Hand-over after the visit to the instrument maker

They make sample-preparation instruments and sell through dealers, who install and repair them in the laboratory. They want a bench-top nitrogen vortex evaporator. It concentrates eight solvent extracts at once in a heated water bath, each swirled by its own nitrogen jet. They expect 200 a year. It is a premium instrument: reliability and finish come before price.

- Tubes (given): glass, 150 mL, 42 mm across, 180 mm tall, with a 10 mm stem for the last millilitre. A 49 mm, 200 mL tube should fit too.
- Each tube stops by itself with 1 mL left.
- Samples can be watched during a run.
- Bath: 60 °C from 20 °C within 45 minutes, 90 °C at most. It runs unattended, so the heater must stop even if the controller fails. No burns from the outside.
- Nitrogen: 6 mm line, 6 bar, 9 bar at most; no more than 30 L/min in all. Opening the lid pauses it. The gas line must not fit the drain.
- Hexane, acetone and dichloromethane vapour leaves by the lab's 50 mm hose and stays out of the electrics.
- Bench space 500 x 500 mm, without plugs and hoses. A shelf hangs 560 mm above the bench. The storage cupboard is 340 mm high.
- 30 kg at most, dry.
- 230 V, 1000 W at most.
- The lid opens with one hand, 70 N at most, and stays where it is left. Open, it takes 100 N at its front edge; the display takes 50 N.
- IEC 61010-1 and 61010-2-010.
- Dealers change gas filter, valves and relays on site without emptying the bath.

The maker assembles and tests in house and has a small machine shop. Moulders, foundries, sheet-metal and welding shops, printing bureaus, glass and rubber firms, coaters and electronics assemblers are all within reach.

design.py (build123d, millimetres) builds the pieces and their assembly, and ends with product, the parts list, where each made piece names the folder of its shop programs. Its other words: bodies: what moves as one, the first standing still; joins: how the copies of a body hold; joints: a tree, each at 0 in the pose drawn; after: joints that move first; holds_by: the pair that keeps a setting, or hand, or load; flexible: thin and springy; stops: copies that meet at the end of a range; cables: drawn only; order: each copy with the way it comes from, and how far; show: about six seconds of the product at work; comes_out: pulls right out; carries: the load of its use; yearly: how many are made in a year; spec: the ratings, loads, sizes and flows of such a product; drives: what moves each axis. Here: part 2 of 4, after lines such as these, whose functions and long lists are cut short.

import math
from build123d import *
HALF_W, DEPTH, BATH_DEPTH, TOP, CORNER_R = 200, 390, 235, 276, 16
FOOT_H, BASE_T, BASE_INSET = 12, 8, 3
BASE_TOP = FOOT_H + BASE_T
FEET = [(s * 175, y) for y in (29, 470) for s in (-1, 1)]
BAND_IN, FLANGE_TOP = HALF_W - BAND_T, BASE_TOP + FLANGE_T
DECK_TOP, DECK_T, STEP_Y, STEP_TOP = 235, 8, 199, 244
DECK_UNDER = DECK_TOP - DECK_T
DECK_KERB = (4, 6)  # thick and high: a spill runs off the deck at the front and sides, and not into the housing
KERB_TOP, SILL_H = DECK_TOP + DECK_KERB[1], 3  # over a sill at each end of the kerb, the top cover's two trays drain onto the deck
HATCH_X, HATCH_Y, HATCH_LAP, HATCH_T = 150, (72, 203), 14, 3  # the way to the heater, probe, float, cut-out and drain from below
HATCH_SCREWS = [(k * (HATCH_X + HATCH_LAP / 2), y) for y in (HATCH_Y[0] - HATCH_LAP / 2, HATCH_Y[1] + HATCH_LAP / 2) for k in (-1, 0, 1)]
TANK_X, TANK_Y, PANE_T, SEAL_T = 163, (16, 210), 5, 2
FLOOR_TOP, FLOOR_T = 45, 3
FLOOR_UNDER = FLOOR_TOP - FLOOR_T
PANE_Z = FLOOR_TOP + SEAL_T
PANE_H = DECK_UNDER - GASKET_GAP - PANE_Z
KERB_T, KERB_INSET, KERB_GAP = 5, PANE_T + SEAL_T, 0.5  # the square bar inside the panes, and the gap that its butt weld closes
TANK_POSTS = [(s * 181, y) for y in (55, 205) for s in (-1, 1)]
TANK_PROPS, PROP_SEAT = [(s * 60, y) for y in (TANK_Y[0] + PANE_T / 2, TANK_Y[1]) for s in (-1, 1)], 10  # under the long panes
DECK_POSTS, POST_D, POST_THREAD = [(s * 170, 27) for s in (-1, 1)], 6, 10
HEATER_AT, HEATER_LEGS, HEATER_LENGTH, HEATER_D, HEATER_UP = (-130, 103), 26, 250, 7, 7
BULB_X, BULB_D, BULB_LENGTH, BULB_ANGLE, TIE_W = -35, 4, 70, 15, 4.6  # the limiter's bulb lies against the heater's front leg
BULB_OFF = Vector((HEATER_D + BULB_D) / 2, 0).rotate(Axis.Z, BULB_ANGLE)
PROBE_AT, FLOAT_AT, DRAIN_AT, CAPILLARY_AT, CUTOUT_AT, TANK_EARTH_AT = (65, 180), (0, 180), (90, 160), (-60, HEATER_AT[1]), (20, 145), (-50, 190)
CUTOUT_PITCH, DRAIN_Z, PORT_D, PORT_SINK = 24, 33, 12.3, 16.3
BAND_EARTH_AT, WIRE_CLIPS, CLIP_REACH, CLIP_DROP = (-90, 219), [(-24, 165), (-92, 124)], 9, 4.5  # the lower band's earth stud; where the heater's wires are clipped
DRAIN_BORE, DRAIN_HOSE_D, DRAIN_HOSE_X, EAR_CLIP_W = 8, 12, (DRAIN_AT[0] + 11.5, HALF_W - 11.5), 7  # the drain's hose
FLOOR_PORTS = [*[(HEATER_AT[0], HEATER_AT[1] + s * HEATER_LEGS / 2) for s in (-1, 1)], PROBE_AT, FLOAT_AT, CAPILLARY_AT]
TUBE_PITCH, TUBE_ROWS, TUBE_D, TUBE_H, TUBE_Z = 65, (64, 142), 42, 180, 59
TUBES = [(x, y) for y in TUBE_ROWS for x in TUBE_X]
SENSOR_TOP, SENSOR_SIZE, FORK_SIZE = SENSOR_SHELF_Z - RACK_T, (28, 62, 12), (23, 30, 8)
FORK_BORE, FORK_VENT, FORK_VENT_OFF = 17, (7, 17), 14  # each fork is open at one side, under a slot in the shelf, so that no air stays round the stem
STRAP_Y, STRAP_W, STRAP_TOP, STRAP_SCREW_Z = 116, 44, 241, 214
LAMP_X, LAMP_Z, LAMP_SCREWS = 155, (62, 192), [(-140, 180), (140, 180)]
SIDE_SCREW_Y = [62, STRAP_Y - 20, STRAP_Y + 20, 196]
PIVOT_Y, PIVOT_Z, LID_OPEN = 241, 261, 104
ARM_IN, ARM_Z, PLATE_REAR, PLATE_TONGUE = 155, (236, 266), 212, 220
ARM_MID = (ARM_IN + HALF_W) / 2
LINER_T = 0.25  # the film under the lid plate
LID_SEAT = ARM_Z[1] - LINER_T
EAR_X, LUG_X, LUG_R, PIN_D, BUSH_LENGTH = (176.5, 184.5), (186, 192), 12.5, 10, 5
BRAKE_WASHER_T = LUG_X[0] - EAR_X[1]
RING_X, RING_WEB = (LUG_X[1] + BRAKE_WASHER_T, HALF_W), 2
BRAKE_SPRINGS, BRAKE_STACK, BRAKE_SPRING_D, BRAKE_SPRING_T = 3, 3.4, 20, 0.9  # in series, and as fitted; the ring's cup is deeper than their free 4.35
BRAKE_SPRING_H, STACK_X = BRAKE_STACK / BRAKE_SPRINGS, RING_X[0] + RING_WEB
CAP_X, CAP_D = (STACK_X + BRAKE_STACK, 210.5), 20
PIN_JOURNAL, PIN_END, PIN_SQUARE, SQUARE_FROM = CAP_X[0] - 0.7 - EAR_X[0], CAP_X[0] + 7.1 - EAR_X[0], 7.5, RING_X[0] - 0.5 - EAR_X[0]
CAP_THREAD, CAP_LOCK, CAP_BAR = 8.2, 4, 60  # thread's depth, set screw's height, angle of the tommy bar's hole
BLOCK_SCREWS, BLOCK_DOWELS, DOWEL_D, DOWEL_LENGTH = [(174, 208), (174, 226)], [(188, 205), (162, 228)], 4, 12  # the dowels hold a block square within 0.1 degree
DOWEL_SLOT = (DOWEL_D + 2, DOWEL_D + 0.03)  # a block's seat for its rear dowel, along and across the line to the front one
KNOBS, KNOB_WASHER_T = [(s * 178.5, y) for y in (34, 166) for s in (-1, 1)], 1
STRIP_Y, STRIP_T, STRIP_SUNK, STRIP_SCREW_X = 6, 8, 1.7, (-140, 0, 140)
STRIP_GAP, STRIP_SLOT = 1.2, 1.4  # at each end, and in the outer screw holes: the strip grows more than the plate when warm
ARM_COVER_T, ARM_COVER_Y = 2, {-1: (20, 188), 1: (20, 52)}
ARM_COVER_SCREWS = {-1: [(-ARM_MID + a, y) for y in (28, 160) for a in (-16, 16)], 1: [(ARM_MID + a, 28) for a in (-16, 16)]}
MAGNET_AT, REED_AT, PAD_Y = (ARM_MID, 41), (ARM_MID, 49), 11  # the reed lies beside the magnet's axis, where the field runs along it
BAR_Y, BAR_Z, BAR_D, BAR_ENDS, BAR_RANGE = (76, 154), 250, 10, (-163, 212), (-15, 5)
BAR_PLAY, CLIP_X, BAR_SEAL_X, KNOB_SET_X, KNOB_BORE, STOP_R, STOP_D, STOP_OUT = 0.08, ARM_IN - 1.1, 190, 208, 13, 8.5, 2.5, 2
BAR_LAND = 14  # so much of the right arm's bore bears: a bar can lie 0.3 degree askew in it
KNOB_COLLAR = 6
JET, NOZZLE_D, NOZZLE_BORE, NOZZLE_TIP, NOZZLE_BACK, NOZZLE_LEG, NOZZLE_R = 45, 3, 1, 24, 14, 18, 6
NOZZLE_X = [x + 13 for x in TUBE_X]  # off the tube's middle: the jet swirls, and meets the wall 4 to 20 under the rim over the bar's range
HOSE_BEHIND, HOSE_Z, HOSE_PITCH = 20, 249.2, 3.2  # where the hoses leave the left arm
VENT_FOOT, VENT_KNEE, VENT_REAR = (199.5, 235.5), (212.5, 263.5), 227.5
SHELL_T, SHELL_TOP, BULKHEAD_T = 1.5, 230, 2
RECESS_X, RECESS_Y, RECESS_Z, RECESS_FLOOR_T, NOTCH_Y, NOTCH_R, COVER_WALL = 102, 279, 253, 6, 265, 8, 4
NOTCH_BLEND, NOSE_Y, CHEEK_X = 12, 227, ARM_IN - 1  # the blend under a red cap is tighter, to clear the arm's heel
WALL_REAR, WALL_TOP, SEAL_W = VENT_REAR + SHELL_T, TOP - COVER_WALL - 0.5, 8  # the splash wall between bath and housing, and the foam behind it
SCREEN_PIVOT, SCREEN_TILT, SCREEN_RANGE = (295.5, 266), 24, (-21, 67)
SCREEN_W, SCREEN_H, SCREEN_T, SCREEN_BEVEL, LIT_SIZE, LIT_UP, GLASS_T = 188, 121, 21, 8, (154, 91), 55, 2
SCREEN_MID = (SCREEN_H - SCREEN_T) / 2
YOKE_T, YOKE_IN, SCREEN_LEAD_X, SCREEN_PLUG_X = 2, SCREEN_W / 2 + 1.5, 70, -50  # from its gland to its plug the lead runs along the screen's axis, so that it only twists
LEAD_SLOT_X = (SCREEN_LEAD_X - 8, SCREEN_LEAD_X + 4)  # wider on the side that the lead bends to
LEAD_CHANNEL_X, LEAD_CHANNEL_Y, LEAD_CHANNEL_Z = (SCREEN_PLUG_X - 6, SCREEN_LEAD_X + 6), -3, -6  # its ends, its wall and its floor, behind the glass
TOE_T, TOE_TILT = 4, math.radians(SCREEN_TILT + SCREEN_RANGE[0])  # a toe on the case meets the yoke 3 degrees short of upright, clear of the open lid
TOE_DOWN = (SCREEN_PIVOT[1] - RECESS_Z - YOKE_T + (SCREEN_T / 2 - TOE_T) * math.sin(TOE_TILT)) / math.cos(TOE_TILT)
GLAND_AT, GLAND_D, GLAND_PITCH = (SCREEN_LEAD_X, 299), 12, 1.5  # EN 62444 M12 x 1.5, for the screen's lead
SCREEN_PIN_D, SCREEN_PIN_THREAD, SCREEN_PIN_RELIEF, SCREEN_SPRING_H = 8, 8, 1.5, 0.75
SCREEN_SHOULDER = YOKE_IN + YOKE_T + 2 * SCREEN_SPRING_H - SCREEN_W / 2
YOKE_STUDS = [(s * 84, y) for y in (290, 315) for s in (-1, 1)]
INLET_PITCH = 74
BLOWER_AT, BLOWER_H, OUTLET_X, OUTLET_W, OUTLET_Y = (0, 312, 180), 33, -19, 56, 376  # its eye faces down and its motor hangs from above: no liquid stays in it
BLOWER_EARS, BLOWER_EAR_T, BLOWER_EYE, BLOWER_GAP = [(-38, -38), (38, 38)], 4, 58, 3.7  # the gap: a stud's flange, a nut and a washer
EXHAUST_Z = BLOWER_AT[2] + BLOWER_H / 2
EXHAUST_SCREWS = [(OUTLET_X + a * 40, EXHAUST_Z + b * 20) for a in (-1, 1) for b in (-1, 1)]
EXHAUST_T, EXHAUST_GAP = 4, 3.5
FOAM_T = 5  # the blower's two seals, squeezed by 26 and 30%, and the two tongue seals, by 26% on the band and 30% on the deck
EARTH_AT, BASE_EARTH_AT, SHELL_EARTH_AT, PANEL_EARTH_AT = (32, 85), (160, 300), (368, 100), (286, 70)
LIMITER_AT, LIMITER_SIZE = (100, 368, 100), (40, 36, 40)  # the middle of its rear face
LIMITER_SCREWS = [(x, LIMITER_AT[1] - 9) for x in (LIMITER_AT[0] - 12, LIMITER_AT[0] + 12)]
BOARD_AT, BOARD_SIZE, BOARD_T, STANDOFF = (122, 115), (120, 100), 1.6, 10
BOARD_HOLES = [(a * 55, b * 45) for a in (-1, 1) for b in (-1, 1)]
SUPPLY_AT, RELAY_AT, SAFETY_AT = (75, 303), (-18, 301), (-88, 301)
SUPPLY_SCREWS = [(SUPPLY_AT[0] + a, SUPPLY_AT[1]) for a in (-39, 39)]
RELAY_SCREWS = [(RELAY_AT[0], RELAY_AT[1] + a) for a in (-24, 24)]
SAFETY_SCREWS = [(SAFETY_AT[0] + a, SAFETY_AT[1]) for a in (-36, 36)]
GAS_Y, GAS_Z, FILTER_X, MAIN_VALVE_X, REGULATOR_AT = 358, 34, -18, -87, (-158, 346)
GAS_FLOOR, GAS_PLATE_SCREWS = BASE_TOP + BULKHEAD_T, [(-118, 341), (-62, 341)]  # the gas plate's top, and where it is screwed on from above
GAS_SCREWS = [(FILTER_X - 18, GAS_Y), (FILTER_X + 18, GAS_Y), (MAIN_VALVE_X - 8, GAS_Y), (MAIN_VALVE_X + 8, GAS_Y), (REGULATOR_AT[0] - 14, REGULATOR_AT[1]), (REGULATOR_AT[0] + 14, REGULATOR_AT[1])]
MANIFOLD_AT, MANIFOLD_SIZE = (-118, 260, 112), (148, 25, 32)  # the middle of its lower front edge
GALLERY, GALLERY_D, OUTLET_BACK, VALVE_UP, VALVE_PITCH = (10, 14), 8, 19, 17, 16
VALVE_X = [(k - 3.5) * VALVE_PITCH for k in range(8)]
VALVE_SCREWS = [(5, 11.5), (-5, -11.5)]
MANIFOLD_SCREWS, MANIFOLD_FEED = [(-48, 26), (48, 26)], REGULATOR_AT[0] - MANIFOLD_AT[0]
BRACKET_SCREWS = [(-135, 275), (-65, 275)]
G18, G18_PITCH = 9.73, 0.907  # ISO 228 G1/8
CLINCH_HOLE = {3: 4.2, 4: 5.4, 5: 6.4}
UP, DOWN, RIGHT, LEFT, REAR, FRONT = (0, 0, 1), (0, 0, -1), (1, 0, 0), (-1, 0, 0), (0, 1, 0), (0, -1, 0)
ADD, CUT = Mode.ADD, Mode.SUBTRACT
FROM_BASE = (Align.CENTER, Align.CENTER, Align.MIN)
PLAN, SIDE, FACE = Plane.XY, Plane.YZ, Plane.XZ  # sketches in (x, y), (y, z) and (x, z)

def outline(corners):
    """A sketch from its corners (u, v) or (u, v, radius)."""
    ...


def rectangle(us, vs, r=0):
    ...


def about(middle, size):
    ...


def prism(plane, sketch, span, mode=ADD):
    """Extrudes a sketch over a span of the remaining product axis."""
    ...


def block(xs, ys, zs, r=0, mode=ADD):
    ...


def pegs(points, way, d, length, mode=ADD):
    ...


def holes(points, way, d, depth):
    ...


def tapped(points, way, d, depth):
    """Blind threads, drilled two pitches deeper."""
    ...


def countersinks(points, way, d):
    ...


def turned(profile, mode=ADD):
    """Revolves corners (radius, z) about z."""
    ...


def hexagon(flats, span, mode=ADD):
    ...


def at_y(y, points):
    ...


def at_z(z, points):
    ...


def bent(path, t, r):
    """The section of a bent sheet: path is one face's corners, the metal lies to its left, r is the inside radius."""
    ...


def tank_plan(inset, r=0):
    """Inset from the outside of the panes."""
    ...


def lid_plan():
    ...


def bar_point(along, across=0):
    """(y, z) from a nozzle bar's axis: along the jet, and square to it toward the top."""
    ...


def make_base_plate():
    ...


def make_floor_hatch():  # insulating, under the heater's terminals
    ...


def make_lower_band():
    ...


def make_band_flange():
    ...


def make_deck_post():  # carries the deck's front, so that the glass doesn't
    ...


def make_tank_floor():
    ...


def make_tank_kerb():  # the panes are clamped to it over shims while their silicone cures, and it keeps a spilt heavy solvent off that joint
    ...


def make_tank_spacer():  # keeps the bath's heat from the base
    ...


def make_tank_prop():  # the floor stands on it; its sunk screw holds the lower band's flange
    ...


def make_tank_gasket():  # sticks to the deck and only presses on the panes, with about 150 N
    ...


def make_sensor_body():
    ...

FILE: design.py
def make_blower_seal():
    with BuildPart() as part:
        turned([(30, 0), (38, 0), (38, FOAM_T), (30, FOAM_T)])
    return part.part


def make_outlet_seal():  # keeps the vapour from the electrics
    with BuildPart() as part:
        block(about(0, OUTLET_W + 2), about(0, BLOWER_H + 2), (0, FOAM_T), 0.5)
        block(about(0, OUTLET_W - 10), about(0, BLOWER_H - 10), (0, FOAM_T), 1, CUT)
    return part.part


def make_limiter_bracket():
    t, (x, y, z) = BULKHEAD_T, LIMITER_AT
    with BuildPart() as part:
        prism(SIDE, bent([(y - 15, BASE_TOP), (y + t, BASE_TOP), (y + t, z + 20)], t, t), about(x, LIMITER_SIZE[0]))
        holes([LIMITER_AT], REAR, 10.3, t)
        holes(at_z(BASE_TOP, LIMITER_SCREWS), UP, 4.5, t)
    return part.part


def make_exhaust_port():  # spigot for 50 mm hose, from the rear wall along z
    w, h, t, nose = OUTLET_W, BLOWER_H, EXHAUST_T, OUTLET_Y - DEPTH
    with BuildPart() as part:
        block(about(0, 92), about(0, 56), (0, t), 5)
        block(about(0, w + 6), about(0, h + 6), (nose - 8, 0), 2)
        turned([(0, t), (25, t), (25, 42), (26, 43), (24.5, 50), (0, 50)])
        block(about(0, w + 2), about(0, h + 2), (nose - 8, nose + EXHAUST_GAP), mode=CUT)
        block(about(0, w - 10), about(0, h - 10), (nose, 0), mode=CUT)
        block(about(0, 42), about(0, h - 10), (0, t), 8, CUT)
        holes([(0, 0, t)], UP, 45, 50 - t)
        holes([(x - OUTLET_X, z - EXHAUST_Z, 0) for x, z in EXHAUST_SCREWS], UP, 3.4, t)
    return part.part


def make_gas_plate():  # comes out with filter, main valve and regulator
    with BuildPart() as part:
        block((-178, 6), (334, 370), (0, BULKHEAD_T), 3)
        holes(at_z(0, GAS_SCREWS + GAS_PLATE_SCREWS), UP, 4.5, BULKHEAD_T)
    return part.part


def make_gas_bracket():
    t, (x, y, z) = BULKHEAD_T, MANIFOLD_AT
    with BuildPart() as part:
        prism(SIDE, bent([(y - t, z + MANIFOLD_SIZE[2] + 2), (y - t, BASE_TOP), (y + 25, BASE_TOP)], t, t), about(x + 4, 128))
        holes([(x + a, y, z + b) for a, b in MANIFOLD_SCREWS], FRONT, 4.5, t)
        holes(at_z(BASE_TOP, BRACKET_SCREWS), UP, CLINCH_HOLE[4], t)
    return part.part


def make_manifold():  # ports ISO 228 G1/8 and M5
    (length, deep, high), (gy, gz) = MANIFOLD_SIZE, GALLERY
    with BuildPart() as part:
        block(about(0, length), (0, deep), (0, high))
        holes([(-length / 2, gy, gz)], RIGHT, GALLERY_D, length)
        for s in (-1, 1):
            tapped([(s * length / 2, gy, gz)], (-s, 0, 0), G18, 7)
        tapped([(MANIFOLD_FEED, gy, 0)], UP, G18, 6.5)
        holes([(MANIFOLD_FEED, gy, 0)], UP, 5, gz)
        tapped([(x, OUTLET_BACK, high) for x in VALVE_X], DOWN, 5, 5)
        holes([(x, OUTLET_BACK, high) for x in VALVE_X], DOWN, 2.5, high - VALVE_UP - 1.5)
        holes([(x, deep, gz) for x in VALVE_X], FRONT, 2, deep - gy)  # gallery to valve
        holes([(x, deep, VALVE_UP + 3.5) for x in VALVE_X], FRONT, 2, deep - OUTLET_BACK)  # valve to outlet
        tapped([(x + a, deep, VALVE_UP + b) for x in VALVE_X for a, b in VALVE_SCREWS], FRONT, 3, 6)
        tapped(at_y(0, MANIFOLD_SCREWS), REAR, 4, 7.5)
    return part.part


def make_controller_board():
    with BuildPart() as part:
        block(about(0, BOARD_SIZE[0]), about(0, BOARD_SIZE[1]), (0, BOARD_T))
        holes(at_z(0, BOARD_HOLES), UP, 3.2, BOARD_T)
    return part.part


# ================================================================ lid
def hinge_block(s):
    y, z = PIVOT_Y, PIVOT_Z
    with BuildPart() as part:
        block((s * (ARM_IN + 1), s * BAND_IN), (STEP_Y + 0.5, y + 13), (DECK_TOP, STEP_TOP))
        block((s * LUG_X[0], s * LUG_X[1]), (y - 9, y + 8), (STEP_TOP, z))
        pegs([(s * LUG_X[0], y, z)], (s, 0, 0), 2 * LUG_R, LUG_X[1] - LUG_X[0])
        holes([(s * LUG_X[0], y, z)], (s, 0, 0), PIN_D + 2, LUG_X[1] - LUG_X[0])  # H7, for the bush
        countersinks([(s * LUG_X[1], y, z)], (-s, 0, 0), PIN_D + 2.8)
        screws = [(s * u, v, STEP_TOP) for u, v in BLOCK_SCREWS]
        holes(screws, DOWN, 5.5, STEP_TOP - DECK_TOP)
        holes(screws, DOWN, 10, 5.2)
        front, rear = (Vector(s * u, v, STEP_TOP) for u, v in BLOCK_DOWELS)
        holes([front], DOWN, DOWEL_D, STEP_TOP - DECK_TOP)  # H7
        with BuildSketch(Plane(rear, x_dir=rear - front, z_dir=DOWN)):
            SlotOverall(*DOWEL_SLOT)
        extrude(amount=STEP_TOP - DECK_TOP, mode=CUT)
    return part.part


def make_left_hinge_block():
    return hinge_block(-1)


def make_right_hinge_block():
    return hinge_block(1)


def lid_arm(s):
    """What the two arms have in common; s is -1 at the left and 1 at the right."""
    (bottom, top), y, z, rise, step = ARM_Z, PIVOT_Y, PIVOT_Z, PLATE_REAR + 0.5, STEP_TOP + 1
    knuckle, inward = z - step, (-s, 0, 0)
    lean = math.radians(LID_OPEN - 90)
    heel = [(y + (z - STEP_TOP - up * math.sin(lean)) / math.cos(lean), z + up) for up in (10, TOP - z)]  # lands flat on the hinge block
    prism(SIDE, outline([(0, bottom), (STEP_Y - 1, bottom), (STEP_Y - 1, step), (y + knuckle, step, knuckle), (y + knuckle, z + 1), *heel, (rise, TOP), (rise, LID_SEAT), (0, LID_SEAT)]), (s * ARM_IN, s * HALF_W))
    prism(PLAN, outline([(s * ARM_IN, 0), (s * HALF_W, 0, CORNER_R), (s * HALF_W, DEPTH), (s * ARM_IN, DEPTH)]), (bottom, TOP), Mode.INTERSECT)
    clear = LUG_R + 0.5
    holes([(s * HALF_W, y, z)], inward, 2 * clear, HALF_W - EAR_X[1])  # round the lug
    prism(SIDE, outline([(y - 10, bottom), (y + 20, bottom), (y + 20, z + clear), (y, z + clear), (y, z), (y - 10, z)]), (s * EAR_X[1], s * HALF_W), CUT)
    block((s * (ARM_IN + 4), s * EAR_X[0]), (173, DEPTH), (bottom, top - 2.5), 5.5, CUT)
    block((s * (ARM_IN + 4), s * EAR_X[0]), (rise + 3, DEPTH), (bottom, TOP - 5), 5.5, CUT)
    holes([(s * EAR_X[1], y, z)], inward, PIN_D, EAR_X[1] - EAR_X[0])  # H7, the pin is pressed in
    holes([(s * ARM_IN, y, z)], (s, 0, 0), 16, 4)
    block(about(s * ARM_MID, 42), ARM_COVER_Y[s], (bottom, bottom + ARM_COVER_T), 3.5, CUT)
    tapped(at_z(bottom + ARM_COVER_T, ARM_COVER_SCREWS[s]), UP, 3, 7)
    tapped([(u, v, LID_SEAT) for u, v in KNOBS if u * s > 0], DOWN, 5, 10)


def make_left_arm():
    with BuildPart() as part:
        lid_arm(-1)
        block((-HALF_W + 10, -ARM_IN - 10), (50, 184), (ARM_Z[0], ARM_Z[1] - 10), 5.5, CUT)  # the hoses' channel
        for y in BAR_Y:
            holes([(-ARM_IN, y, BAR_Z)], LEFT, BAR_D, 10)
            countersinks([(-ARM_IN, y, BAR_Z)], LEFT, BAR_D + 2)
            prism(SIDE, rectangle(about(y + HOSE_BEHIND, 8), about(HOSE_Z, 13.2), 2.5), (-ARM_IN - 10, -ARM_IN), CUT)
    return part.part


def make_right_arm():
    overrun = math.degrees(0.5 / STOP_R)  # the slot is 0.5 a side wider than the pin
    with BuildPart() as part:
        lid_arm(1)
        block((ARM_IN, HALF_W), about(STRAP_Y, STRAP_W + 4), (ARM_Z[0], STRAP_TOP + 1), mode=CUT)  # over the lead strap
        holes([(*MAGNET_AT, ARM_Z[0] + ARM_COVER_T)], UP, 10.2, 3.1)
        for y in BAR_Y:
            holes([(HALF_W, y, BAR_Z)], LEFT, BAR_D, HALF_W - ARM_IN)
            holes([(ARM_IN, y, BAR_Z)], RIGHT, BAR_D + 1, HALF_W - ARM_IN - BAR_LAND)
            countersinks([(HALF_W, y, BAR_Z)], LEFT, BAR_D + 1)
            with BuildSketch(SIDE.offset(HALF_W)):  # limits the bar's turn
                with BuildLine():
                    arc = CenterArc((y, BAR_Z), STOP_R, BAR_RANGE[0] + overrun - 90, BAR_RANGE[1] - BAR_RANGE[0] - 2 * overrun)
                SlotArc(arc, STOP_D + 1)
            extrude(amount=-STOP_OUT - 0.5, mode=CUT)
    return part.part


def arm_cover(s):
    (front, rear), screws = ARM_COVER_Y[s], [(x - s * ARM_MID, y) for x, y in ARM_COVER_SCREWS[s]]
    with BuildPart() as part:
        block(about(0, 41.4), (front + 0.3, rear - 0.3), (0, ARM_COVER_T), 3.5)
        holes(at_z(0, screws), UP, 3.4, ARM_COVER_T)
        countersinks(at_z(-0.4, screws), UP, 6.8)
    return part.part


def make_left_arm_cover():
    return arm_cover(-1)


def make_right_arm_cover():
    return arm_cover(1)


def make_pivot_pin():  # from under its head; the seat is knurled
    seat, journal, end = EAR_X[1] - EAR_X[0], PIN_JOURNAL, PIN_END
    tight, free = (PIN_D + 0.04) / 2, (PIN_D - 0.04) / 2
    with BuildPart() as part:
        turned([(0, -1.5), (7, -1.5), (7, 0), (tight, 0), (tight, seat - 0.5), (free, seat - 0.3), (free, journal - 0.4), (free - 0.4, journal), (2.3, journal), (2.3, journal + 1.5), (3, journal + 1.5), (3, end - 0.7), (2.3, end), (0, end)])
        with BuildSketch(PLAN.offset(SQUARE_FROM)):  # carries the thrust ring round, so that no friction turns the cap
            Circle(PIN_D)
            Rectangle(PIN_SQUARE, PIN_SQUARE, mode=CUT)
        extrude(amount=journal - SQUARE_FROM, mode=CUT)
    return part.part


def make_friction_washer():  # one on each face of a lug
    with BuildPart() as part:
        turned([(5.1, 0), (12, 0), (12, BRAKE_WASHER_T), (5.1, BRAKE_WASHER_T)])
    return part.part


def make_thrust_ring():
    h = RING_X[1] - RING_X[0]
    with BuildPart() as part:
        turned([(0, 0), (LUG_R, 0), (LUG_R, h - 0.8), (LUG_R - 0.8, h), (0, h)])
        holes([(0, 0, RING_WEB)], UP, BRAKE_SPRING_D + 0.4, h)  # the cup that centres the disc springs
        block(about(0, PIN_SQUARE + 0.1), about(0, PIN_SQUARE + 0.1), (0, h), mode=CUT)
    return part.part


def make_hinge_cap():  # the nut that sets the lid's brake
    h, r = CAP_X[1] - CAP_X[0], CAP_D / 2
    with BuildPart() as part:
        turned([(0, 0), (r - 0.5, 0), (r, 0.5), (r, h, 1.5), (0, h)])
        tapped([(0, 0, 0)], UP, 6, CAP_THREAD)
        holes([(0, 0, CAP_LOCK)], RIGHT, 3, 11)  # locking screw
        out = Vector(RIGHT).rotate(Axis.Z, CAP_BAR)
        holes([out * 5.5 + (0, 0, h / 2)], out, 3, 6)  # for a tommy bar
    return part.part


def make_lid_plate():
    t, screws = TOP - ARM_Z[1], [(u, STRIP_Y) for u in STRIP_SCREW_X]
    with BuildPart() as part:
        prism(PLAN, lid_plan(), (0, t))
        holes(at_z(0, KNOBS), UP, 6, t)  # with room for the plate to grow when warm
        holes(at_z(t, KNOBS), DOWN, 11, KNOB_WASHER_T)  # a sunk washer spreads the knob's force
        for d, depth in ((3.4, t), (6.2, STRIP_SUNK)):
            with BuildSketch(PLAN.offset(t)):
                with Locations(screws[1]):
                    Circle(d / 2)
                with Locations(*screws[::2]):
                    SlotOverall(d + STRIP_SLOT, d)
            extrude(amount=-depth, mode=CUT)
    return part.part


def make_lid_strip():
    with BuildPart() as part:
        block((STRIP_GAP - ARM_IN, ARM_IN - STRIP_GAP), about(0, STRIP_T), (ARM_Z[0] + 1 - LID_SEAT, 0))
        tapped([(x, 0, 0) for x in STRIP_SCREW_X], DOWN, 3, 11)
    return part.part


def make_nozzle_bar():  # along z; its x is the product's y
    (start, end), r, neck = BAR_ENDS, (BAR_D - BAR_PLAY) / 2, HALF_W + 0.1
    jet, top = Vector(*bar_point(1)), Vector(*bar_point(0, 1))
    with BuildPart() as part:
        turned([(0, start), (r - 0.7, start), (r, start + 0.7), (r, neck), (3.98, neck), (3.98, end - 0.5), (3.48, end), (0, end)])
        turned([(4, CLIP_X), (6, CLIP_X), (6, CLIP_X + 1.05), (4, CLIP_X + 1.05)], CUT)  # DIN 6799 size 8
        turned([(3.75, BAR_SEAL_X - 1), (6, BAR_SEAL_X - 1), (6, BAR_SEAL_X + 1), (3.75, BAR_SEAL_X + 1)], CUT)  # O-ring 7 x 1.5
        block((-5, 5), (3.5, 5), about(KNOB_SET_X, 5), mode=CUT)  # flat for the knob's set screw
        holes([jet * -6 + Vector(0, 0, x) for x in NOZZLE_X], jet, NOZZLE_D + 0.1, 12)
        holes([(0, 0, x) for x in NOZZLE_X], top, 3, 6)
    return part.part


def make_bar_knob():
    with BuildPart() as part:
        turned([(0, 0), (11, 0), (11, KNOB_COLLAR - 0.8), (10.2, KNOB_COLLAR), (7, KNOB_COLLAR), (7, 21), (6, 22), (0, 22)])
        holes([(0, 0, 0)], UP, 8, KNOB_BORE)
        holes([(0, 0, 0)], UP, 7.8, KNOB_BORE + 1)
        holes([(0, 0, KNOB_SET_X - HALF_W - 0.1)], REAR, 3, 8)
        holes([(0, -STOP_R, 0)], UP, STOP_D, KNOB_COLLAR)
    return part.part


def make_nozzle():  # the jet runs along x, through the bar at the origin
    with BuildPart() as part:
        with BuildLine() as path:
            FilletPolyline((NOZZLE_TIP, 0), (-NOZZLE_BACK, 0), (-NOZZLE_BACK, NOZZLE_LEG), radius=NOZZLE_R)
        with BuildSketch(SIDE.offset(NOZZLE_TIP)):
            Circle(NOZZLE_D / 2)
            Circle(NOZZLE_BORE / 2, mode=CUT)
        sweep(path=path.wire())
    return part.part


# ================================================================ screen: origin on its axis, y up the face, z toward the viewer
def make_screen_case():
    half, x, top = SCREEN_T / 2, SCREEN_W / 2, SCREEN_H - SCREEN_T / 2
    with BuildPart() as part:
        prism(SIDE, outline([(-half, half), (-half, SCREEN_BEVEL - half), (SCREEN_BEVEL - half, -half), (top, -half), (top, half)]), (-x, x))
        prism(PLAN, rectangle((-x, x), (-half, top), 2), (-half, half), Mode.INTERSECT)
        block((-x, x), (-TOE_DOWN, top), (half - TOE_T, half), 2)
        block(about(0, SCREEN_W - 3.6), about(SCREEN_MID, SCREEN_H - 3.6), (half - GLASS_T, half), 2.5, CUT)
        block(about(0, 169), about(LIT_UP, 102), (2.5 - half, half), 5.5, CUT)
        block(LEAD_CHANNEL_X, (LEAD_CHANNEL_Y, LIT_UP), (LEAD_CHANNEL_Z, half), 5.5, CUT)  # the lead's channel along the axis
        block(LEAD_SLOT_X, (-20, 12), (-half, -1), 3.5, CUT)  # the lead's way out
        for s in (-1, 1):
            tapped([(s * x, 0, 0)], (-s, 0, 0), 5, SCREEN_PIN_THREAD + 1.5)
    return part.part


def make_screen_yoke():
    t, x, (y, z), rear = YOKE_T, YOKE_IN + YOKE_T, SCREEN_PIVOT, 323
    with BuildPart() as part:
        prism(FACE, bent([(-x, TOP), (-x, RECESS_Z), (x, RECESS_Z), (x, TOP)], t, t), (RECESS_Y + 2, rear))
        prism(SIDE, outline([(RECESS_Y + 2, RECESS_Z), (rear, RECESS_Z), (rear, z + 9.5, 6), (RECESS_Y + 2, z + 9.5, 6)]), (-x, x), Mode.INTERSECT)
        holes([(-x, y, z)], RIGHT, SCREEN_PIN_D + 0.2, 2 * x)
        holes(at_z(RECESS_Z, YOKE_STUDS), UP, 3, t)
        holes(at_z(RECESS_Z, [GLAND_AT]), UP, GLAND_D + 2, t)
    return part.part


def make_screen_washer():
    bore, h = SCREEN_PIN_D / 2 + 0.1, YOKE_IN - SCREEN_W / 2
    with BuildPart() as part:
        turned([(bore, 0), (9, 0), (9, h), (bore, h)])
    return part.part


def make_screen_pivot():  # from its shoulder, which is drawn tight on the case
    r, under, top, tip = SCREEN_PIN_D / 2, SCREEN_SHOULDER, SCREEN_SHOULDER + 2.2, -SCREEN_PIN_THREAD
    with BuildPart() as part:
        turned([(0, tip), (2, tip), (2.5, tip + 0.5), (2.5, -SCREEN_PIN_RELIEF), (1.95, -SCREEN_PIN_RELIEF), (1.95, 0), (r - 0.2, 0), (r, 0.2), (r, under), (8.5, under), (8.5, top - 0.4), (8.1, top), (0, top)])
        holes([(x, 0, top) for x in about(0, 12)], DOWN, 2.5, top - under)  # for a two-pin bit
    return part.part


# ================================================================ bought units
def make_foot():
    with BuildPart() as part:
        turned([(6, 0), (11, 0, 2), (12.5, FOOT_H), (3.3, FOOT_H), (3.3, 7), (6, 7)])
    return part.part


def make_pane(length):
    with BuildPart() as part:
        Box(length, PANE_T, PANE_H, align=FROM_BASE)
    return part.part

def make_tank_bed():  # silicone under the panes, and between them and the kerb
    with BuildPart() as part:
        prism(PLAN, tank_plan(0), (0, SEAL_T))
        prism(PLAN, tank_plan(PANE_T), (0, KERB_T))
        prism(PLAN, tank_plan(KERB_INSET, 2 * KERB_T), (0, KERB_T), CUT)
    return part.part


def make_lid_liner():  # keeps solvent and steam off the whole underside of the lid plate; its holes lie where arms and strip clamp it
    with BuildPart() as part:
        prism(PLAN, lid_plan(), (0, LINER_T))
        holes(at_z(0, KNOBS), UP, 6, LINER_T)
        holes([(x, STRIP_Y, 0) for x in STRIP_SCREW_X], UP, 5, LINER_T)
    return part.part


def make_wall_bed():  # silicone between the splash wall and the deck's kerb, and a sill from each end to the hinge block
    with BuildPart() as part:
        block((-CHEEK_X, CHEEK_X), (WALL_REAR, BATH_DEPTH - DECK_KERB[0]), (0, DECK_KERB[1]))
        for s in (-1, 1):
            block((s * CHEEK_X, s * (ARM_IN + 1)), (VENT_REAR, BATH_DEPTH), (0, SILL_H))
    return part.part


def make_corner_seal():  # silicone, injected between two standing panes
    with BuildPart() as part:
        Box(PANE_T, SEAL_T, PANE_H, align=FROM_BASE)
    return part.part


def make_sample_tube():
    r, stem, cone = TUBE_D / 2, 20, 54
    with BuildPart() as part:
        turned([(0, 0), (5, 0, 5), (5, stem), (r, cone, 10), (r, TUBE_H), (r - 1.5, TUBE_H), (r - 1.5, cone + 0.3, 8.5), (4, stem + 0.8), (4, 1, 4), (0, 1)])
    return part.part


def make_optical_fork():  # its two windows lie flush, 3.2 under its top: the beam runs along y and crosses the foot of the cone at 1 mL
    w, l, h = FORK_SIZE
    with BuildPart() as part:
        block(about(0, w), about(0, l), (-h, 0), 3.5)
        holes([(0, 0, 0)], DOWN, FORK_BORE, h)
        block((0, w), about(0, FORK_BORE), (-h, 0), mode=CUT)
    return part.part


def floor_gland(points):
    """Collar with an O-ring groove on z = 0, and an M12 x 1 thread under it."""
    pegs(at_z(0, points), UP, 19, 3)
    holes(at_z(0, points), UP, 16.4, 1.2)
    pegs(at_z(3, points), DOWN, 12, 13)


def make_heater():
    legs, z = [(0, s * HEATER_LEGS / 2) for s in (-1, 1)], HEATER_UP
    with BuildPart() as part:
        with BuildSketch(SIDE.offset(HEATER_LENGTH)):
            with Locations((legs[0][1], z)):
                Circle(HEATER_D / 2)
        revolve(axis=Axis((HEATER_LENGTH, 0, 0), UP), revolution_arc=180)
        pegs(at_z(z, legs), RIGHT, HEATER_D, HEATER_LENGTH)
        floor_gland(legs)
        pegs(at_z(3, legs), UP, 11, 8)
        pegs(at_z(-10, legs), DOWN, 6, 7)  # terminals
    return part.part


def make_probe():
    with BuildPart() as part:
        floor_gland([(0, 0)])
        turned([(0, 3), (3, 3), (3, 28, 2), (0, 28)])
        pegs([(0, 0, -10)], DOWN, 6, 7)
    return part.part


def make_float_switch():
    with BuildPart() as part:
        floor_gland([(0, 0)])
        pegs([(0, 0, 3)], UP, 7, 29)
        turned([(0, 14), (9, 14, 2), (9, 29, 2), (0, 29)])
        pegs([(0, 0, -10)], DOWN, 6, 7)
    return part.part


def make_capillary_gland():  # the bulb passes through it before its split seal goes in
    with BuildPart() as part:
        floor_gland([(0, 0)])
        hexagon(10, (-15, -10))
        holes([(0, 0, 3)], DOWN, 1.5, 18)
    return part.part


def make_limiter_bulb():  # from its capillary's end, on the axis of the heater's leg
    with BuildPart() as part:
        pegs([(0, BULB_OFF.X, BULB_OFF.Y)], RIGHT, BULB_D, BULB_LENGTH)
    return part.part


def make_bulb_tie():
    with BuildPart() as part:
        for t, mode in ((0.3, ADD), (0, CUT)):
            with BuildSketch(SIDE):
                Circle(HEATER_D / 2 + t)
                with Locations(BULB_OFF):
                    Circle(BULB_D / 2 + t)
                make_hull()
            extrude(amount=TIE_W / 2, both=True, mode=mode)
    return part.part


def hose_tail(at, way, length):
    """A barb at its end."""
    pegs([at], way, DRAIN_BORE, length - 4)
    with Locations(Plane(Vector(at) + Vector(way) * (length - 4), z_dir=way)):
        Cone(DRAIN_BORE / 2 + 0.4, DRAIN_BORE / 2 - 0.3, 4, align=FROM_BASE)
    holes([at], way, DRAIN_BORE - 2, length)


def make_drain_stub():  # a hollow screw, flush with the floor so that the bath drains dry
    with BuildPart() as part:
        turned([(0, -9), (6, -9), (6, 6 - PORT_SINK / 2), (PORT_SINK / 2, 0), (0, 0)])
        hexagon(7, (-9, 0), CUT)
    return part.part


def make_drain_elbow():  # its O-ring seals on the floor's underside, outside the thread
    with BuildPart() as part:
        hexagon(19, (-16, 0))
        hose_tail((0, 0, DRAIN_Z - FLOOR_UNDER), RIGHT, 26)
        holes([(0, 0, 0)], DOWN, 16.4, 1.2)
        holes([(0, 0, 0)], DOWN, 12, 8)
        holes([(0, 0, 0)], DOWN, 8, 13)
    return part.part


def make_ear_clip():
    with BuildPart() as part:
        pegs([(0, 0, 0)], UP, DRAIN_HOSE_D + 0.8, EAR_CLIP_W)
        block((0, DRAIN_HOSE_D / 2 + 3), about(0, 4), (0, EAR_CLIP_W), 1)
        holes([(0, 0, 0)], UP, DRAIN_HOSE_D - 0.6, EAR_CLIP_W)
    return part.part


def make_cutout():  # its face on z = 0, hanging down
    ears = [(x, 0) for x in about(0, CUTOUT_PITCH)]
    with BuildPart() as part:
        block(about(0, CUTOUT_PITCH + 8), about(0, 9), (-1.6, -0.8), 4)
        pegs([(0, 0, 0)], DOWN, 16, 11)
        block(about(0, 6.3), about(0, 28), (-11, -9))  # tabs
        pegs([(0, 0, -11)], DOWN, 4, 4)  # reset button, behind the floor hatch
        holes(at_z(0, ears), DOWN, 3.4, 2)
    return part.part


def make_wire_clip():  # hangs from z = 0; the wires run along y, and its stud stands to their left
    with BuildPart() as part:
        block((-CLIP_REACH - 4.5, 0), about(0, 10), (-3, -0.8))
        pegs([(0, -5, -CLIP_DROP)], REAR, 7.4, 10)
        holes([(0, -5, -CLIP_DROP)], REAR, 5.2, 10)
        holes([(-CLIP_REACH, 0, 0)], DOWN, 3.4, 3)
    return part.part


def make_drain_coupling():  # plug-in panel socket of the 1/4 inch series, its flange on z = 0
    with BuildPart() as part:
        hexagon(19, (0, 5))
        turned([(0, -11), (7, -11), (7, 0), (8.5, 0), (8.5, 15), (7.5, 16), (0, 16)])
        hose_tail((0, 0, -11), DOWN, 16)
        block((-4, 4), (8, 11), (8, 15), 0.5)  # thumb latch
        holes([(0, 0, 16)], DOWN, 11, 10)
        holes([(0, 0, 16)], DOWN, DRAIN_BORE - 2, 27)
    return part.part


def make_gas_coupling():  # of the 1/8 inch series: the gas line's plug is too thin to latch in the drain or open it
    with BuildPart() as part:
        turned([(0, -24), (6, -24), (6, -11), (7, -11), (7, 0), (9.5, 0), (9.5, 2), (8, 3), (8, 13.5), (0, 13.5)])
        block(about(0, 12), about(0, 20), (11, 12.5), mode=CUT)  # the latch slides in here
        block(about(0, 10), about(0, 20), (12.5, 13.5), mode=CUT)
        pegs([(0, -6.5, 11)], UP, 2, 2.5)
        holes([(0, 0, 11)], DOWN, 7, 9)
        holes([(0, 0, -24)], UP, 6, 14)  # push-in socket for the 6 mm hose
        holes([(0, 0, 11)], DOWN, 4, 35)
    return part.part


def make_gas_latch():
    with BuildPart() as part:
        block(about(0, 12), (-13, 13), (11, 12.5), 2)
        block(about(0, 8), (11.5, 13), (2, 11))  # thumb tab
        holes([(0, -6.5, 11)], UP, 2, 1.5)
        holes([(0, 0, 11)], UP, 9, 1.5)
    return part.part


def make_coupling_nut():
    with BuildPart() as part:
        hexagon(17, (0, 4))
        holes([(0, 0, 0)], UP, 14, 4)
    return part.part


def make_lamp():  # its back on y = 0
    with BuildPart() as part:
        prism(FACE, rectangle((-LAMP_X, LAMP_X), LAMP_Z, 4), (-10, 0))
        holes(at_y(0, LAMP_SCREWS), FRONT, 3, 7.5)  # brass inserts
    return part.part


def make_grommet():
    with BuildPart() as part:
        turned([(4.5, -2.5), (8, -2.5, 1.5), (8, 0), (6, 0), (6, BULKHEAD_T), (6.7, BULKHEAD_T), (5.7, BULKHEAD_T + 2.5), (4.5, BULKHEAD_T + 2.5)])
    return part.part


def make_lid_switch():
    with BuildPart() as part:
        block(about(0, 13), about(0, 23), (-6, 0), 1)
    return part.part


def make_sensor_socket():  # its flange on x = 0
    with BuildPart() as part:
        prism(SIDE, rectangle(about(0, 47), about(0, 12), 2), (0, 1.5))
        prism(SIDE, rectangle(about(0, 30), about(0, 8), 1), (-25, 0))
        prism(SIDE, rectangle(about(0, 26), about(0, 5), 1), (-5, 1.5), CUT)
        holes([(0, y - STRAP_Y, 0) for y in SIDE_SCREW_Y[1:3]], RIGHT, 3.4, 1.5)
    return part.part


def make_sensor_plug():
    with BuildPart() as part:
        prism(SIDE, rectangle(about(0, 31), about(0, 14), 2), (1.5, 11))
        prism(SIDE, rectangle(about(0, 26), about(0, 5), 1), (-5, 1.5))
    return part.part


def make_hand_knob():  # its stud's shoulder on z = 0
    with BuildPart() as part:
        turned([(0, 5), (8, 5), (8, 16, 1), (16, 16, 1), (16, 28, 1.5), (0, 28)])
        with Locations((0, 0, 16)):
            with PolarLocations(16.4, 36):
                Cylinder(0.9, 12, align=FROM_BASE, mode=CUT)
        holes([(0, 0, 28)], DOWN, 10, 3)
        holes([(0, 0, 5)], UP, 5, 12)
    return part.part


def make_knob_stud():
    with BuildPart() as part:
        turned([(0, -18), (2, -18), (2.5, -17.5), (2.5, 0), (3.5, 0), (3.5, 5), (2.5, 5), (2.5, 17), (0, 17)])
    return part.part


def make_knob_centre():
    with BuildPart() as part:
        turned([(0, 25), (5, 25), (5, 27.7), (0, 27.7)])
    return part.part


def make_pivot_bush():
    with BuildPart() as part:
        turned([(PIN_D / 2, 0), (PIN_D / 2 + 0.7, 0), (PIN_D / 2 + 1, 0.5), (PIN_D / 2 + 1, BUSH_LENGTH), (PIN_D / 2, BUSH_LENGTH)])
    return part.part


def make_disc_spring(outside, bore, t, h):  # as fitted, h high, its rim on z = 0
    with BuildPart() as part:
        turned([(outside / 2, 0), (outside / 2, t), (bore / 2, h), (bore / 2, h - t)])
    return part.part


def make_nozzle_union():  # the nozzle's end lies at z = 0; the orifice passes 2.7 L/min at 0.76 bar
    with BuildPart() as part:
        turned([(1.5, -8), (3, -8), (3, -5), (4.5, -4), (4.5, 9), (3.5, 10), (3.5, 12), (1.5, 12), (1.5, 2), (0.25, 2), (0.25, 0), (1.5, 0)])
    return part.part


def make_touch_glass():
    with BuildPart() as part:
        block(about(0, SCREEN_W - 4), about(SCREEN_MID, SCREEN_H - 4), (0, GLASS_T), 2.5)
        block(about(0, LIT_SIZE[0]), about(LIT_UP, LIT_SIZE[1]), (0, GLASS_T), mode=CUT)
    return part.part


def make_display():
    with BuildPart() as part:
        block(about(0, LIT_SIZE[0]), about(LIT_UP, LIT_SIZE[1]), (0, GLASS_T))
        block(about(0, 165), about(LIT_UP, 99), (-5, 0), 4)
        block((-60, 78), about(LIT_UP, 70), (-15, -5))  # its driver board
    return part.part


def make_blower_case():  # its eye on z = 0
    nose, end = about(OUTLET_X, OUTLET_W), OUTLET_Y - BLOWER_AT[1]
    with BuildPart() as part:
        pegs([(0, 0, 0)], UP, 94, BLOWER_H)
        block(nose, (0, end), (0, BLOWER_H))
        for a, b in BLOWER_EARS:
            pegs([(a, b, 0)], UP, 9, BLOWER_EAR_T)
            pegs([(a * 0.9, b * 0.9, 0)], UP, 9, BLOWER_EAR_T)
        holes([(0, 0, 2)], UP, 90, BLOWER_H - 4)
        block((nose[0] + 2, nose[1] - 2), (0, end), (2, BLOWER_H - 2), mode=CUT)
        holes([(0, 0, 0)], UP, BLOWER_EYE, 2)
        pegs([(0, 0, BLOWER_H - 2)], DOWN, 30, 14)  # stator
        holes([(0, 0, BLOWER_H - 2)], DOWN, 4, 14)
        holes(at_z(0, BLOWER_EARS), UP, 3.4, BLOWER_EAR_T)
    return part.part


def make_impeller():
    with BuildPart() as part:
        turned([(0, 3), (1.97, 3), (1.97, 16.3), (15.5, 16.3), (15.5, 3), (37, 3), (37, 4.5), (17.5, 4.5), (17.5, 19, 3), (0, 19)])
        with Locations((0, 0, 4.5)):
            with PolarLocations(33, 24):
                Box(7.5, 1, 24, rotation=(0, 0, 25), align=FROM_BASE)
    return part.part


def make_power_supply():
    with BuildPart() as part:
        block(about(0, 129), about(0, 97), (0, 30), 1)
        block((50, 65), about(0, 97), (16, 30), mode=CUT)
        pegs([(57, (k - 2) * 9.5, 16) for k in range(5)], UP, 6, 2)  # L, N, earth, 0 V, 24 V
        holes([(x - SUPPLY_AT[0], 0, 0) for x, _ in SUPPLY_SCREWS], UP, 3, 6)
    return part.part


def make_relay():
    with BuildPart() as part:
        block(about(0, 45), about(0, 58), (0, 21), 2)
        for _, y in RELAY_SCREWS:
            block(about(0, 10), about((y - RELAY_AT[1]) * 1.25, 22), (3, 21), mode=CUT)
            holes([(0, y - RELAY_AT[1], 0)], UP, 4.5, 3)
        pegs([(a * 14, b * 22, 21) for a in (-1, 1) for b in (-1, 1)], UP, 8, 2)
    return part.part


def make_safety_relay():  # in its screw socket: the mains contact at the right end, coil and signal contact at the left
    with BuildPart() as part:
        block(about(0, 82), about(0, 22.5), (0, 3), 2)
        block(about(0, 62), about(0, 22.5), (0, 28), 1)
        block((-13, 16), about(0, 13), (28, 54), 1)
        pegs([(x, y, 28) for x in (-26, -19, 24) for y in (-6, 6)], UP, 5, 2)
        holes([(x - SAFETY_AT[0], 0, 0) for x, _ in SAFETY_SCREWS], UP, 4.5, 3)
    return part.part


def make_limiter():  # its neck's shoulder on z = 0; the insulated reset button ends outside the shell
    w, deep, h = LIMITER_SIZE
    with BuildPart() as part:
        block(about(0, w), about(0, h), (-deep, 0), 3)
        turned([(0, 0), (5, 0), (5, 10), (4, 10), (4, DEPTH - LIMITER_AT[1] + 2, 1), (0, DEPTH - LIMITER_AT[1] + 2)])
        for x in (-12, 12):  # tabs
            block(about(x, 2), about(0, 6.3), (-deep - 7, -deep))
    return part.part


def make_cable_gland():  # its shoulder on z = 0
    with BuildPart() as part:
        turned([(0, -8), (GLAND_D / 2, -8), (GLAND_D / 2, 5.5), (8.4, 5.5), (8.4, 17), (6, 22), (0, 22)])
        hexagon(15, (0, 3.5))
        holes([(0, 0, -8)], UP, 3, 30)
    return part.part


def make_mains_inlet():  # IEC 60320 C14, its flange on x = 0
    with BuildPart() as part:
        prism(SIDE, outline([(17, -31, 3), (17, 31, 3), (0, 45, 6), (-17, 31, 3), (-17, -31, 3), (0, -45, 6)]), (0, 3))
        prism(SIDE, rectangle(about(0, 28), about(0, 60), 2), (-42, 4))
        prism(SIDE, outline([(-12.2, -11), (-12.2, -23), (-8, -27.5), (8, -27.5), (12.2, -23), (12.2, -11)]), (-13, 4), CUT)
        for y, z in ((-7, -17), (7, -17), (0, -21)):
            block((-13, 2), about(y, 2), about(z, 4))
        prism(SIDE, rectangle(about(0, 26), (-8, 29), 1), (4, 6))  # switch and fuse drawer
        prism(FACE, outline([(6, 0), (8, 0), (8, 13), (12, 25), (6, 25)]), about(0, 14))  # rocker
        for z in (-18, 0, 18):  # tabs
            block((-49, -42), about(0, 6.3), about(z, 2))
        holes([(0, 0, z) for z in about(0, INLET_PITCH)], RIGHT, 3.4, 3)
    return part.part


def make_aux_jack():
    with BuildPart() as part:
        turned([(0, -13), (3.25, -13), (3.25, -8), (4, -8), (4, 0), (5, 0), (5, 2), (2.8, 2), (2.8, -7), (1, -7), (1, 0), (0, 0)])
    return part.part


def make_earth_tabs():
    with BuildPart() as part:
        block(about(0, 24), about(0, 9), (0, 1), 1)
        for x in (-9, 9):
            block(about(x, 6), (-4, -3), (0, 9))
            block(about(x, 6), (3, 4), (0, 9))
        holes([(0, 0, 0)], UP, 4.3, 1)
    return part.part


def gas_unit(size, ports, screws):
    """A body on z = 0 with 6 mm push-in ports (x, y, way), a bore between them, and two M4 holes under it."""
    z = GAS_Z - GAS_FLOOR
    block(about(0, size[0]), about(0, size[1]), (0, size[2]), 2)
    for x, y, way in ports:
        pegs([(x, y, z)], way, 12, 12)
        holes([Vector(x, y, z) + Vector(way) * 12], -Vector(way), 4, 12 + size[0] / 2)
    holes([(x, 0, 0) for x in about(0, screws)], UP, 4, 7)


def make_gas_filter():
    with BuildPart() as part:
        gas_unit((46, 22, 24), [(23, 0, RIGHT), (-23, 0, LEFT)], GAS_SCREWS[1][0] - GAS_SCREWS[0][0])
        turned([(0, 24), (10, 24), (10, 62, 4), (0, 62)])
    return part.part


def make_main_valve():
    with BuildPart() as part:
        gas_unit((28, 24, 22), [(14, 0, RIGHT), (-14, 0, LEFT)], GAS_SCREWS[3][0] - GAS_SCREWS[2][0])
        block(about(0, 26), about(0, 22), (22, 56), 4)
    return part.part


def make_regulator():
    with BuildPart() as part:
        gas_unit((44, 44, 88), [(22, GAS_Y - REGULATOR_AT[1], RIGHT), (0, -22, FRONT)], GAS_SCREWS[5][0] - GAS_SCREWS[4][0])
        holes([(0, -22, GAS_Z - GAS_FLOOR)], REAR, 5, 38)
    return part.part


def make_channel_valve():  # its ported face on y = 0
    with BuildPart() as part:
        prism(FACE, rectangle(about(0, 15.6), about(0, 29), 1), (0, 7))
        prism(FACE, rectangle(about(0, 15), about(0, 16), 2), (7, 42))
        holes(at_y(0, VALVE_SCREWS), REAR, 3.2, 7)
        holes(at_y(0, [(0, GALLERY[1] - VALVE_UP), (0, 3.5)]), REAR, 2, 5)
        holes([(0, 4, GALLERY[1] - VALVE_UP)], UP, 2, 6.5)
    return part.part


def make_port_fitting(thread, flats, length, bore):  # its shoulder on z = 0
    with BuildPart() as part:
        hexagon(flats, (0, 5))
        pegs([(0, 0, 5)], UP, flats - 1, length - 5)
        pegs([(0, 0, 0)], DOWN, thread, 4 if thread == 5 else 5.5)
        holes([(0, 0, length)], DOWN, bore, length + 6)
    return part.part


def make_port_plug():
    with BuildPart() as part:
        turned([(0, -5.5), (G18 / 2, -5.5), (G18 / 2, 0), (7, 0), (7, 3), (0, 3)])
        hexagon(5, (-1, 3), CUT)
    return part.part


def make_pressure_sensor():
    with BuildPart() as part:
        hexagon(19, (0, 7))
        turned([(0, -5.5), (G18 / 2, -5.5), (G18 / 2, 0), (9, 0), (9, 38), (4, 40), (4, 45), (0, 45)])
    return part.part


# ================================================================ standard fasteners
HEADS = {"ISO7380": {3: (5.7, 1.65, 2), 4: (7.6, 2.2, 2.5), 5: (9.5, 2.75, 3), 6: (10.5, 3.3, 4)}, "ISO4762": {3: (5.5, 3, 2.5), 5: (8.5, 5, 4)}, "ISO10642": {3: (6.72, 0, 2)}, "ISO4026": {3: (3, 0, 1.5)}}


def make_screw(name):
    standard, size = name.split()
    d, length = map(int, size[1:].split("x"))
    (across, high, key), r = HEADS[standard][d], d / 2
    head = {"ISO7380": [(r, 0), (across / 2, 0), (across / 2, 0.15 * high), (0.45 * across, 0.42 * high), (0.22 * across, high)], "ISO4762": [(r, 0), (across / 2, 0), (across / 2, 0.9 * high), (0.45 * across, high)],
            "ISO10642": [(r, r - across / 2), (across / 2, 0)], "ISO4026": [(r, 0)]}[standard]
    with BuildPart() as part:
        turned([(0, -length), (0.77 * r, -length), (r, 0.12 * d - length), *head, (0, high)])
        hexagon(key, (high - 0.42 * d, high), CUT)
    return part.part


def make_nut(d, flats, high):
    with BuildPart() as part:
        hexagon(flats, (0, high))
        holes([(0, 0, 0)], UP, d, high)
    return part.part


def make_sleeve(bore, outside, start, end):
    """Washers, pins, studs, standoffs, inserts, magnets and pads."""
    with BuildPart() as part:
        turned([(bore / 2, start), (outside / 2, start), (outside / 2, end), (bore / 2, end)])
    return part.part


def make_clinch_nut(d, outside, high=2):
    with BuildPart() as part:
        turned([(d / 2, -0.9), (CLINCH_HOLE[d] / 2, -0.9), (CLINCH_HOLE[d] / 2, 0), (outside / 2, 0), (outside / 2, high), (d / 2, high)])
    return part.part


def make_weld_stud(d, length):
    with BuildPart() as part:
        turned([(0, 0), (d / 2 + 1, 0), (d / 2 + 1, 0.8), (d / 2, 0.8), (d / 2, length - 0.4), (d / 2 - 0.4, length), (0, length)])
    return part.part


def make_dowel():
    r = DOWEL_D / 2
    with BuildPart() as part:
        turned([(0, 0), (r - 0.4, 0), (r, 0.4), (r, DOWEL_LENGTH - 0.4), (r - 0.4, DOWEL_LENGTH), (0, DOWEL_LENGTH)])
    return part.part


def make_o_ring(bore, cord):
    with BuildPart() as part:
        Torus((bore + cord) / 2, cord / 2)
    return part.part


def make_e_clip():
    with BuildPart() as part:
        turned([(4, 0), (8, 0), (8, 1), (4, 1)])
        block((-3.3, 3.3), (-9, 0), (0, 1), mode=CUT)
    return part.part


# ================================================================ assembly
SCREWS = {"Foot screw": "ISO7380 M6x12", "Prop screw": "ISO7380 M4x20", "Tank screw": "ISO7380 M5x30", "Bulkhead screw": "ISO7380 M4x10", "Lamp screw": "ISO7380 M3x8", "Board screw": "ISO7380 M3x6",
          "Post screw": "ISO7380 M3x12", "Block screw": "ISO4762 M5x12", "Deck screw": "ISO4762 M5x16", "Rack screw": "ISO7380 M3x5", "Sensor screw": "ISO4762 M3x8", "Strap screw": "ISO7380 M3x5",
          "Side plate screw": "ISO7380 M3x5", "Socket screw": "ISO7380 M3x6", "Side cover screw": "ISO7380 M3x5", "Arm cover screw": "ISO10642 M3x8", "Strip screw": "ISO7380 M3x16",
          "Nozzle screw": "ISO4026 M3x3", "Knob screw": "ISO4026 M3x3", "Duct screw": "ISO7380 M4x8", "Vent screw": "ISO7380 M3x5", "Supply screw": "ISO7380 M3x12", "Relay screw": "ISO7380 M4x10",
          "Gas screw": "ISO7380 M4x8", "Gas plate screw": "ISO7380 M4x8", "Bracket screw": "ISO7380 M4x12", "Manifold screw": "ISO7380 M4x8", "Valve screw": "ISO4762 M3x12", "Shell screw": "ISO7380 M4x8", "Inlet screw": "ISO7380 M3x6",
          "Panel screw": "ISO7380 M3x5", "Exhaust screw": "ISO7380 M3x8", "Hatch screw": "ISO7380 M4x10", "Earth screw": "ISO7380 M4x8", "Ear screw": "ISO7380 M4x6", "Cover screw": "ISO7380 M4x10",
          "Deck post screw": "ISO10642 M3x16", "Limiter screw": "ISO7380 M4x8", "Door screw": "ISO7380 M3x8"}
SIDES = (-1, 1)
SCREEN = Pos(0, *SCREEN_PIVOT) * Rot(90 - SCREEN_TILT, 0, 0)
BARS = [Location(Plane((0, y, BAR_Z), x_dir=REAR, z_dir=RIGHT)) for y in BAR_Y]
JET_WAY, SET_WAY = (0, *bar_point(1)), (0, *bar_point(0, 1))
NOZZLES = [Location(Plane((x, y, BAR_Z), x_dir=JET_WAY, z_dir=Vector(JET_WAY).cross(Vector(LEFT)))) for y in BAR_Y for x in NOZZLE_X]
SENSORS = [Pos(x, y, SENSOR_TOP) * Rot(0, 0, 180 * (y == TUBE_ROWS[1])) for x, y in TUBES]
MANIFOLD = Vector(MANIFOLD_AT)
VALVES = [MANIFOLD + (x, MANIFOLD_SIZE[1], VALVE_UP) for x in VALVE_X]
OUTLETS = [MANIFOLD + (x, OUTLET_BACK, MANIFOLD_SIZE[2]) for x in VALVE_X]
CUTOUT_STUDS = [(x, CUTOUT_AT[1]) for x in about(CUTOUT_AT[0], CUTOUT_PITCH)]
CLIPS = [Pos(*at, FLOOR_UNDER) * Rot(0, 0, turn) for at, turn in zip(WIRE_CLIPS, (0, -90))]
CLIP_STUDS = [(place * Pos(-CLIP_REACH, 0)).position for place in CLIPS]
BLOWER_STUDS = [(BLOWER_AT[0] + a, BLOWER_AT[1] + b) for a, b in BLOWER_EARS]
BULB = Vector(BULB_X, FLOOR_PORTS[0][1], FLOOR_TOP + HEATER_UP)
PANEL_X = HALF_W + SHELL_T
WALL_EARTHS = [Vector(HALF_W - SHELL_T, *SHELL_EARTH_AT), Vector(HALF_W, *PANEL_EARTH_AT)]


def placed(piece, points, way=UP):
    """Copies whose z points that way."""
    return [Location(Plane(p, z_dir=way, x_dir=REAR if abs(way[0]) == 1 else RIGHT)) * piece for p in points]


def screws(name, points, way=UP):
    return placed(make_screw(SCREWS[name]), points, way)


def on_pivot(piece, x, outward=1):
    return [placed(piece, [(s * x, PIVOT_Y, PIVOT_Z)], (s * outward, 0, 0))[0] for s in SIDES]


def on_screen_axis(piece, x):
    return [placed(piece, [(s * x, *SCREEN_PIVOT)], (s, 0, 0))[0] for s in SIDES]


if __name__ == "__main__":
    tank_mid, side_pane = sum(TANK_Y) / 2, TANK_Y[1] - TANK_Y[0] - 2 * (PANE_T + SEAL_T)
    pane_x = TANK_X - PANE_T / 2
    m4_nut, m4_stud, m4_clinch, back_nut, lock_washer = make_nut(4, 7, 3.2), make_sleeve(0, 4, 0, 10), make_clinch_nut(4, 7.9), make_coupling_nut(), make_sleeve(4.3, 8, 0, 0.8)
    bar, bar_knob, nozzle, union, sensor, fork = make_nozzle_bar(), make_bar_knob(), make_nozzle(), make_nozzle_union(), make_sensor_body(), make_optical_fork()
    rack_screw, clip, bar_seal, stop_pin = make_screw(SCREWS["Rack screw"]), make_e_clip(), make_o_ring(7, 1.5), make_sleeve(0, STOP_D, -STOP_OUT, KNOB_COLLAR)
    m3_nut, m3_clinch, earth_tabs, screen_spring = make_nut(3, 5.5, 2.4), make_clinch_nut(3, 6.3, 1.5), make_earth_tabs(), make_disc_spring(16, 8.2, 0.6, SCREEN_SPRING_H)
    friction_washer, brake_spring = make_friction_washer(), make_disc_spring(BRAKE_SPRING_D, PIN_D + 0.2, BRAKE_SPRING_T, BRAKE_SPRING_H)
    assembly = Compound(children=[
        Pos(0, 0, FOOT_H) * make_base_plate(),  # Base plate-1
        *placed(make_foot(), at_z(0, FEET)),  # Foot
        *screws("Foot screw", at_z(7, FEET), DOWN),  # Foot screw
        Pos(0, 0, FOOT_H - HATCH_T) * make_floor_hatch(),  # Floor hatch-1
        *screws("Hatch screw", at_z(FOOT_H - HATCH_T, HATCH_SCREWS), DOWN),  # Hatch screw
        make_lower_band(),  # Lower band-1
        Pos(0, 0, BASE_TOP) * make_band_flange(),  # Band flange-1
        *placed(make_tank_prop(), at_z(FLANGE_TOP, TANK_PROPS)),  # Tank prop
        *screws("Prop screw", at_z(FLANGE_TOP + PROP_SEAT, TANK_PROPS)),  # Prop screw
        *placed(make_drain_coupling(), [(HALF_W, DRAIN_AT[1], DRAIN_Z)], RIGHT),  # Drain coupling
        *placed(back_nut, [(BAND_IN, DRAIN_AT[1], DRAIN_Z)], LEFT),  # Drain coupling nut
        *placed(make_sleeve(DRAIN_BORE, DRAIN_HOSE_D, *DRAIN_HOSE_X), [(0, DRAIN_AT[1], DRAIN_Z)], RIGHT),  # Drain hose
        *placed(make_ear_clip(), [(x, DRAIN_AT[1], DRAIN_Z) for x in (DRAIN_HOSE_X[0] + 2, DRAIN_HOSE_X[1] - 2 - EAR_CLIP_W)], RIGHT),  # Ear clip
        *placed(make_tank_spacer(), at_z(FLANGE_TOP, TANK_POSTS)),  # Tank spacer
        Pos(0, 0, FLOOR_UNDER) * make_tank_floor(),  # Tank floor-1
        *screws("Tank screw", at_z(FLOOR_TOP, TANK_POSTS)),  # Tank screw
        Pos(0, 0, FLOOR_TOP) * make_tank_kerb(),  # Tank kerb-1
        Pos(0, 0, FLOOR_TOP) * make_tank_bed(),  # Tank bed-1
        Pos(0, 0, DECK_UNDER) * make_tank_gasket(),  # Tank gasket-1
        *placed(make_deck_post(), at_z(FLOOR_TOP, DECK_POSTS)),  # Deck post
        *screws("Post screw", at_z(FLOOR_UNDER, DECK_POSTS), DOWN),  # Post screw
        *placed(make_pane(2 * TANK_X), [(0, TANK_Y[0] + PANE_T / 2, PANE_Z), (0, TANK_Y[1] - PANE_T / 2, PANE_Z)]),  # Long pane
        *[Pos(s * pane_x, tank_mid, PANE_Z) * Rot(0, 0, 90) * make_pane(side_pane) for s in SIDES],  # End pane
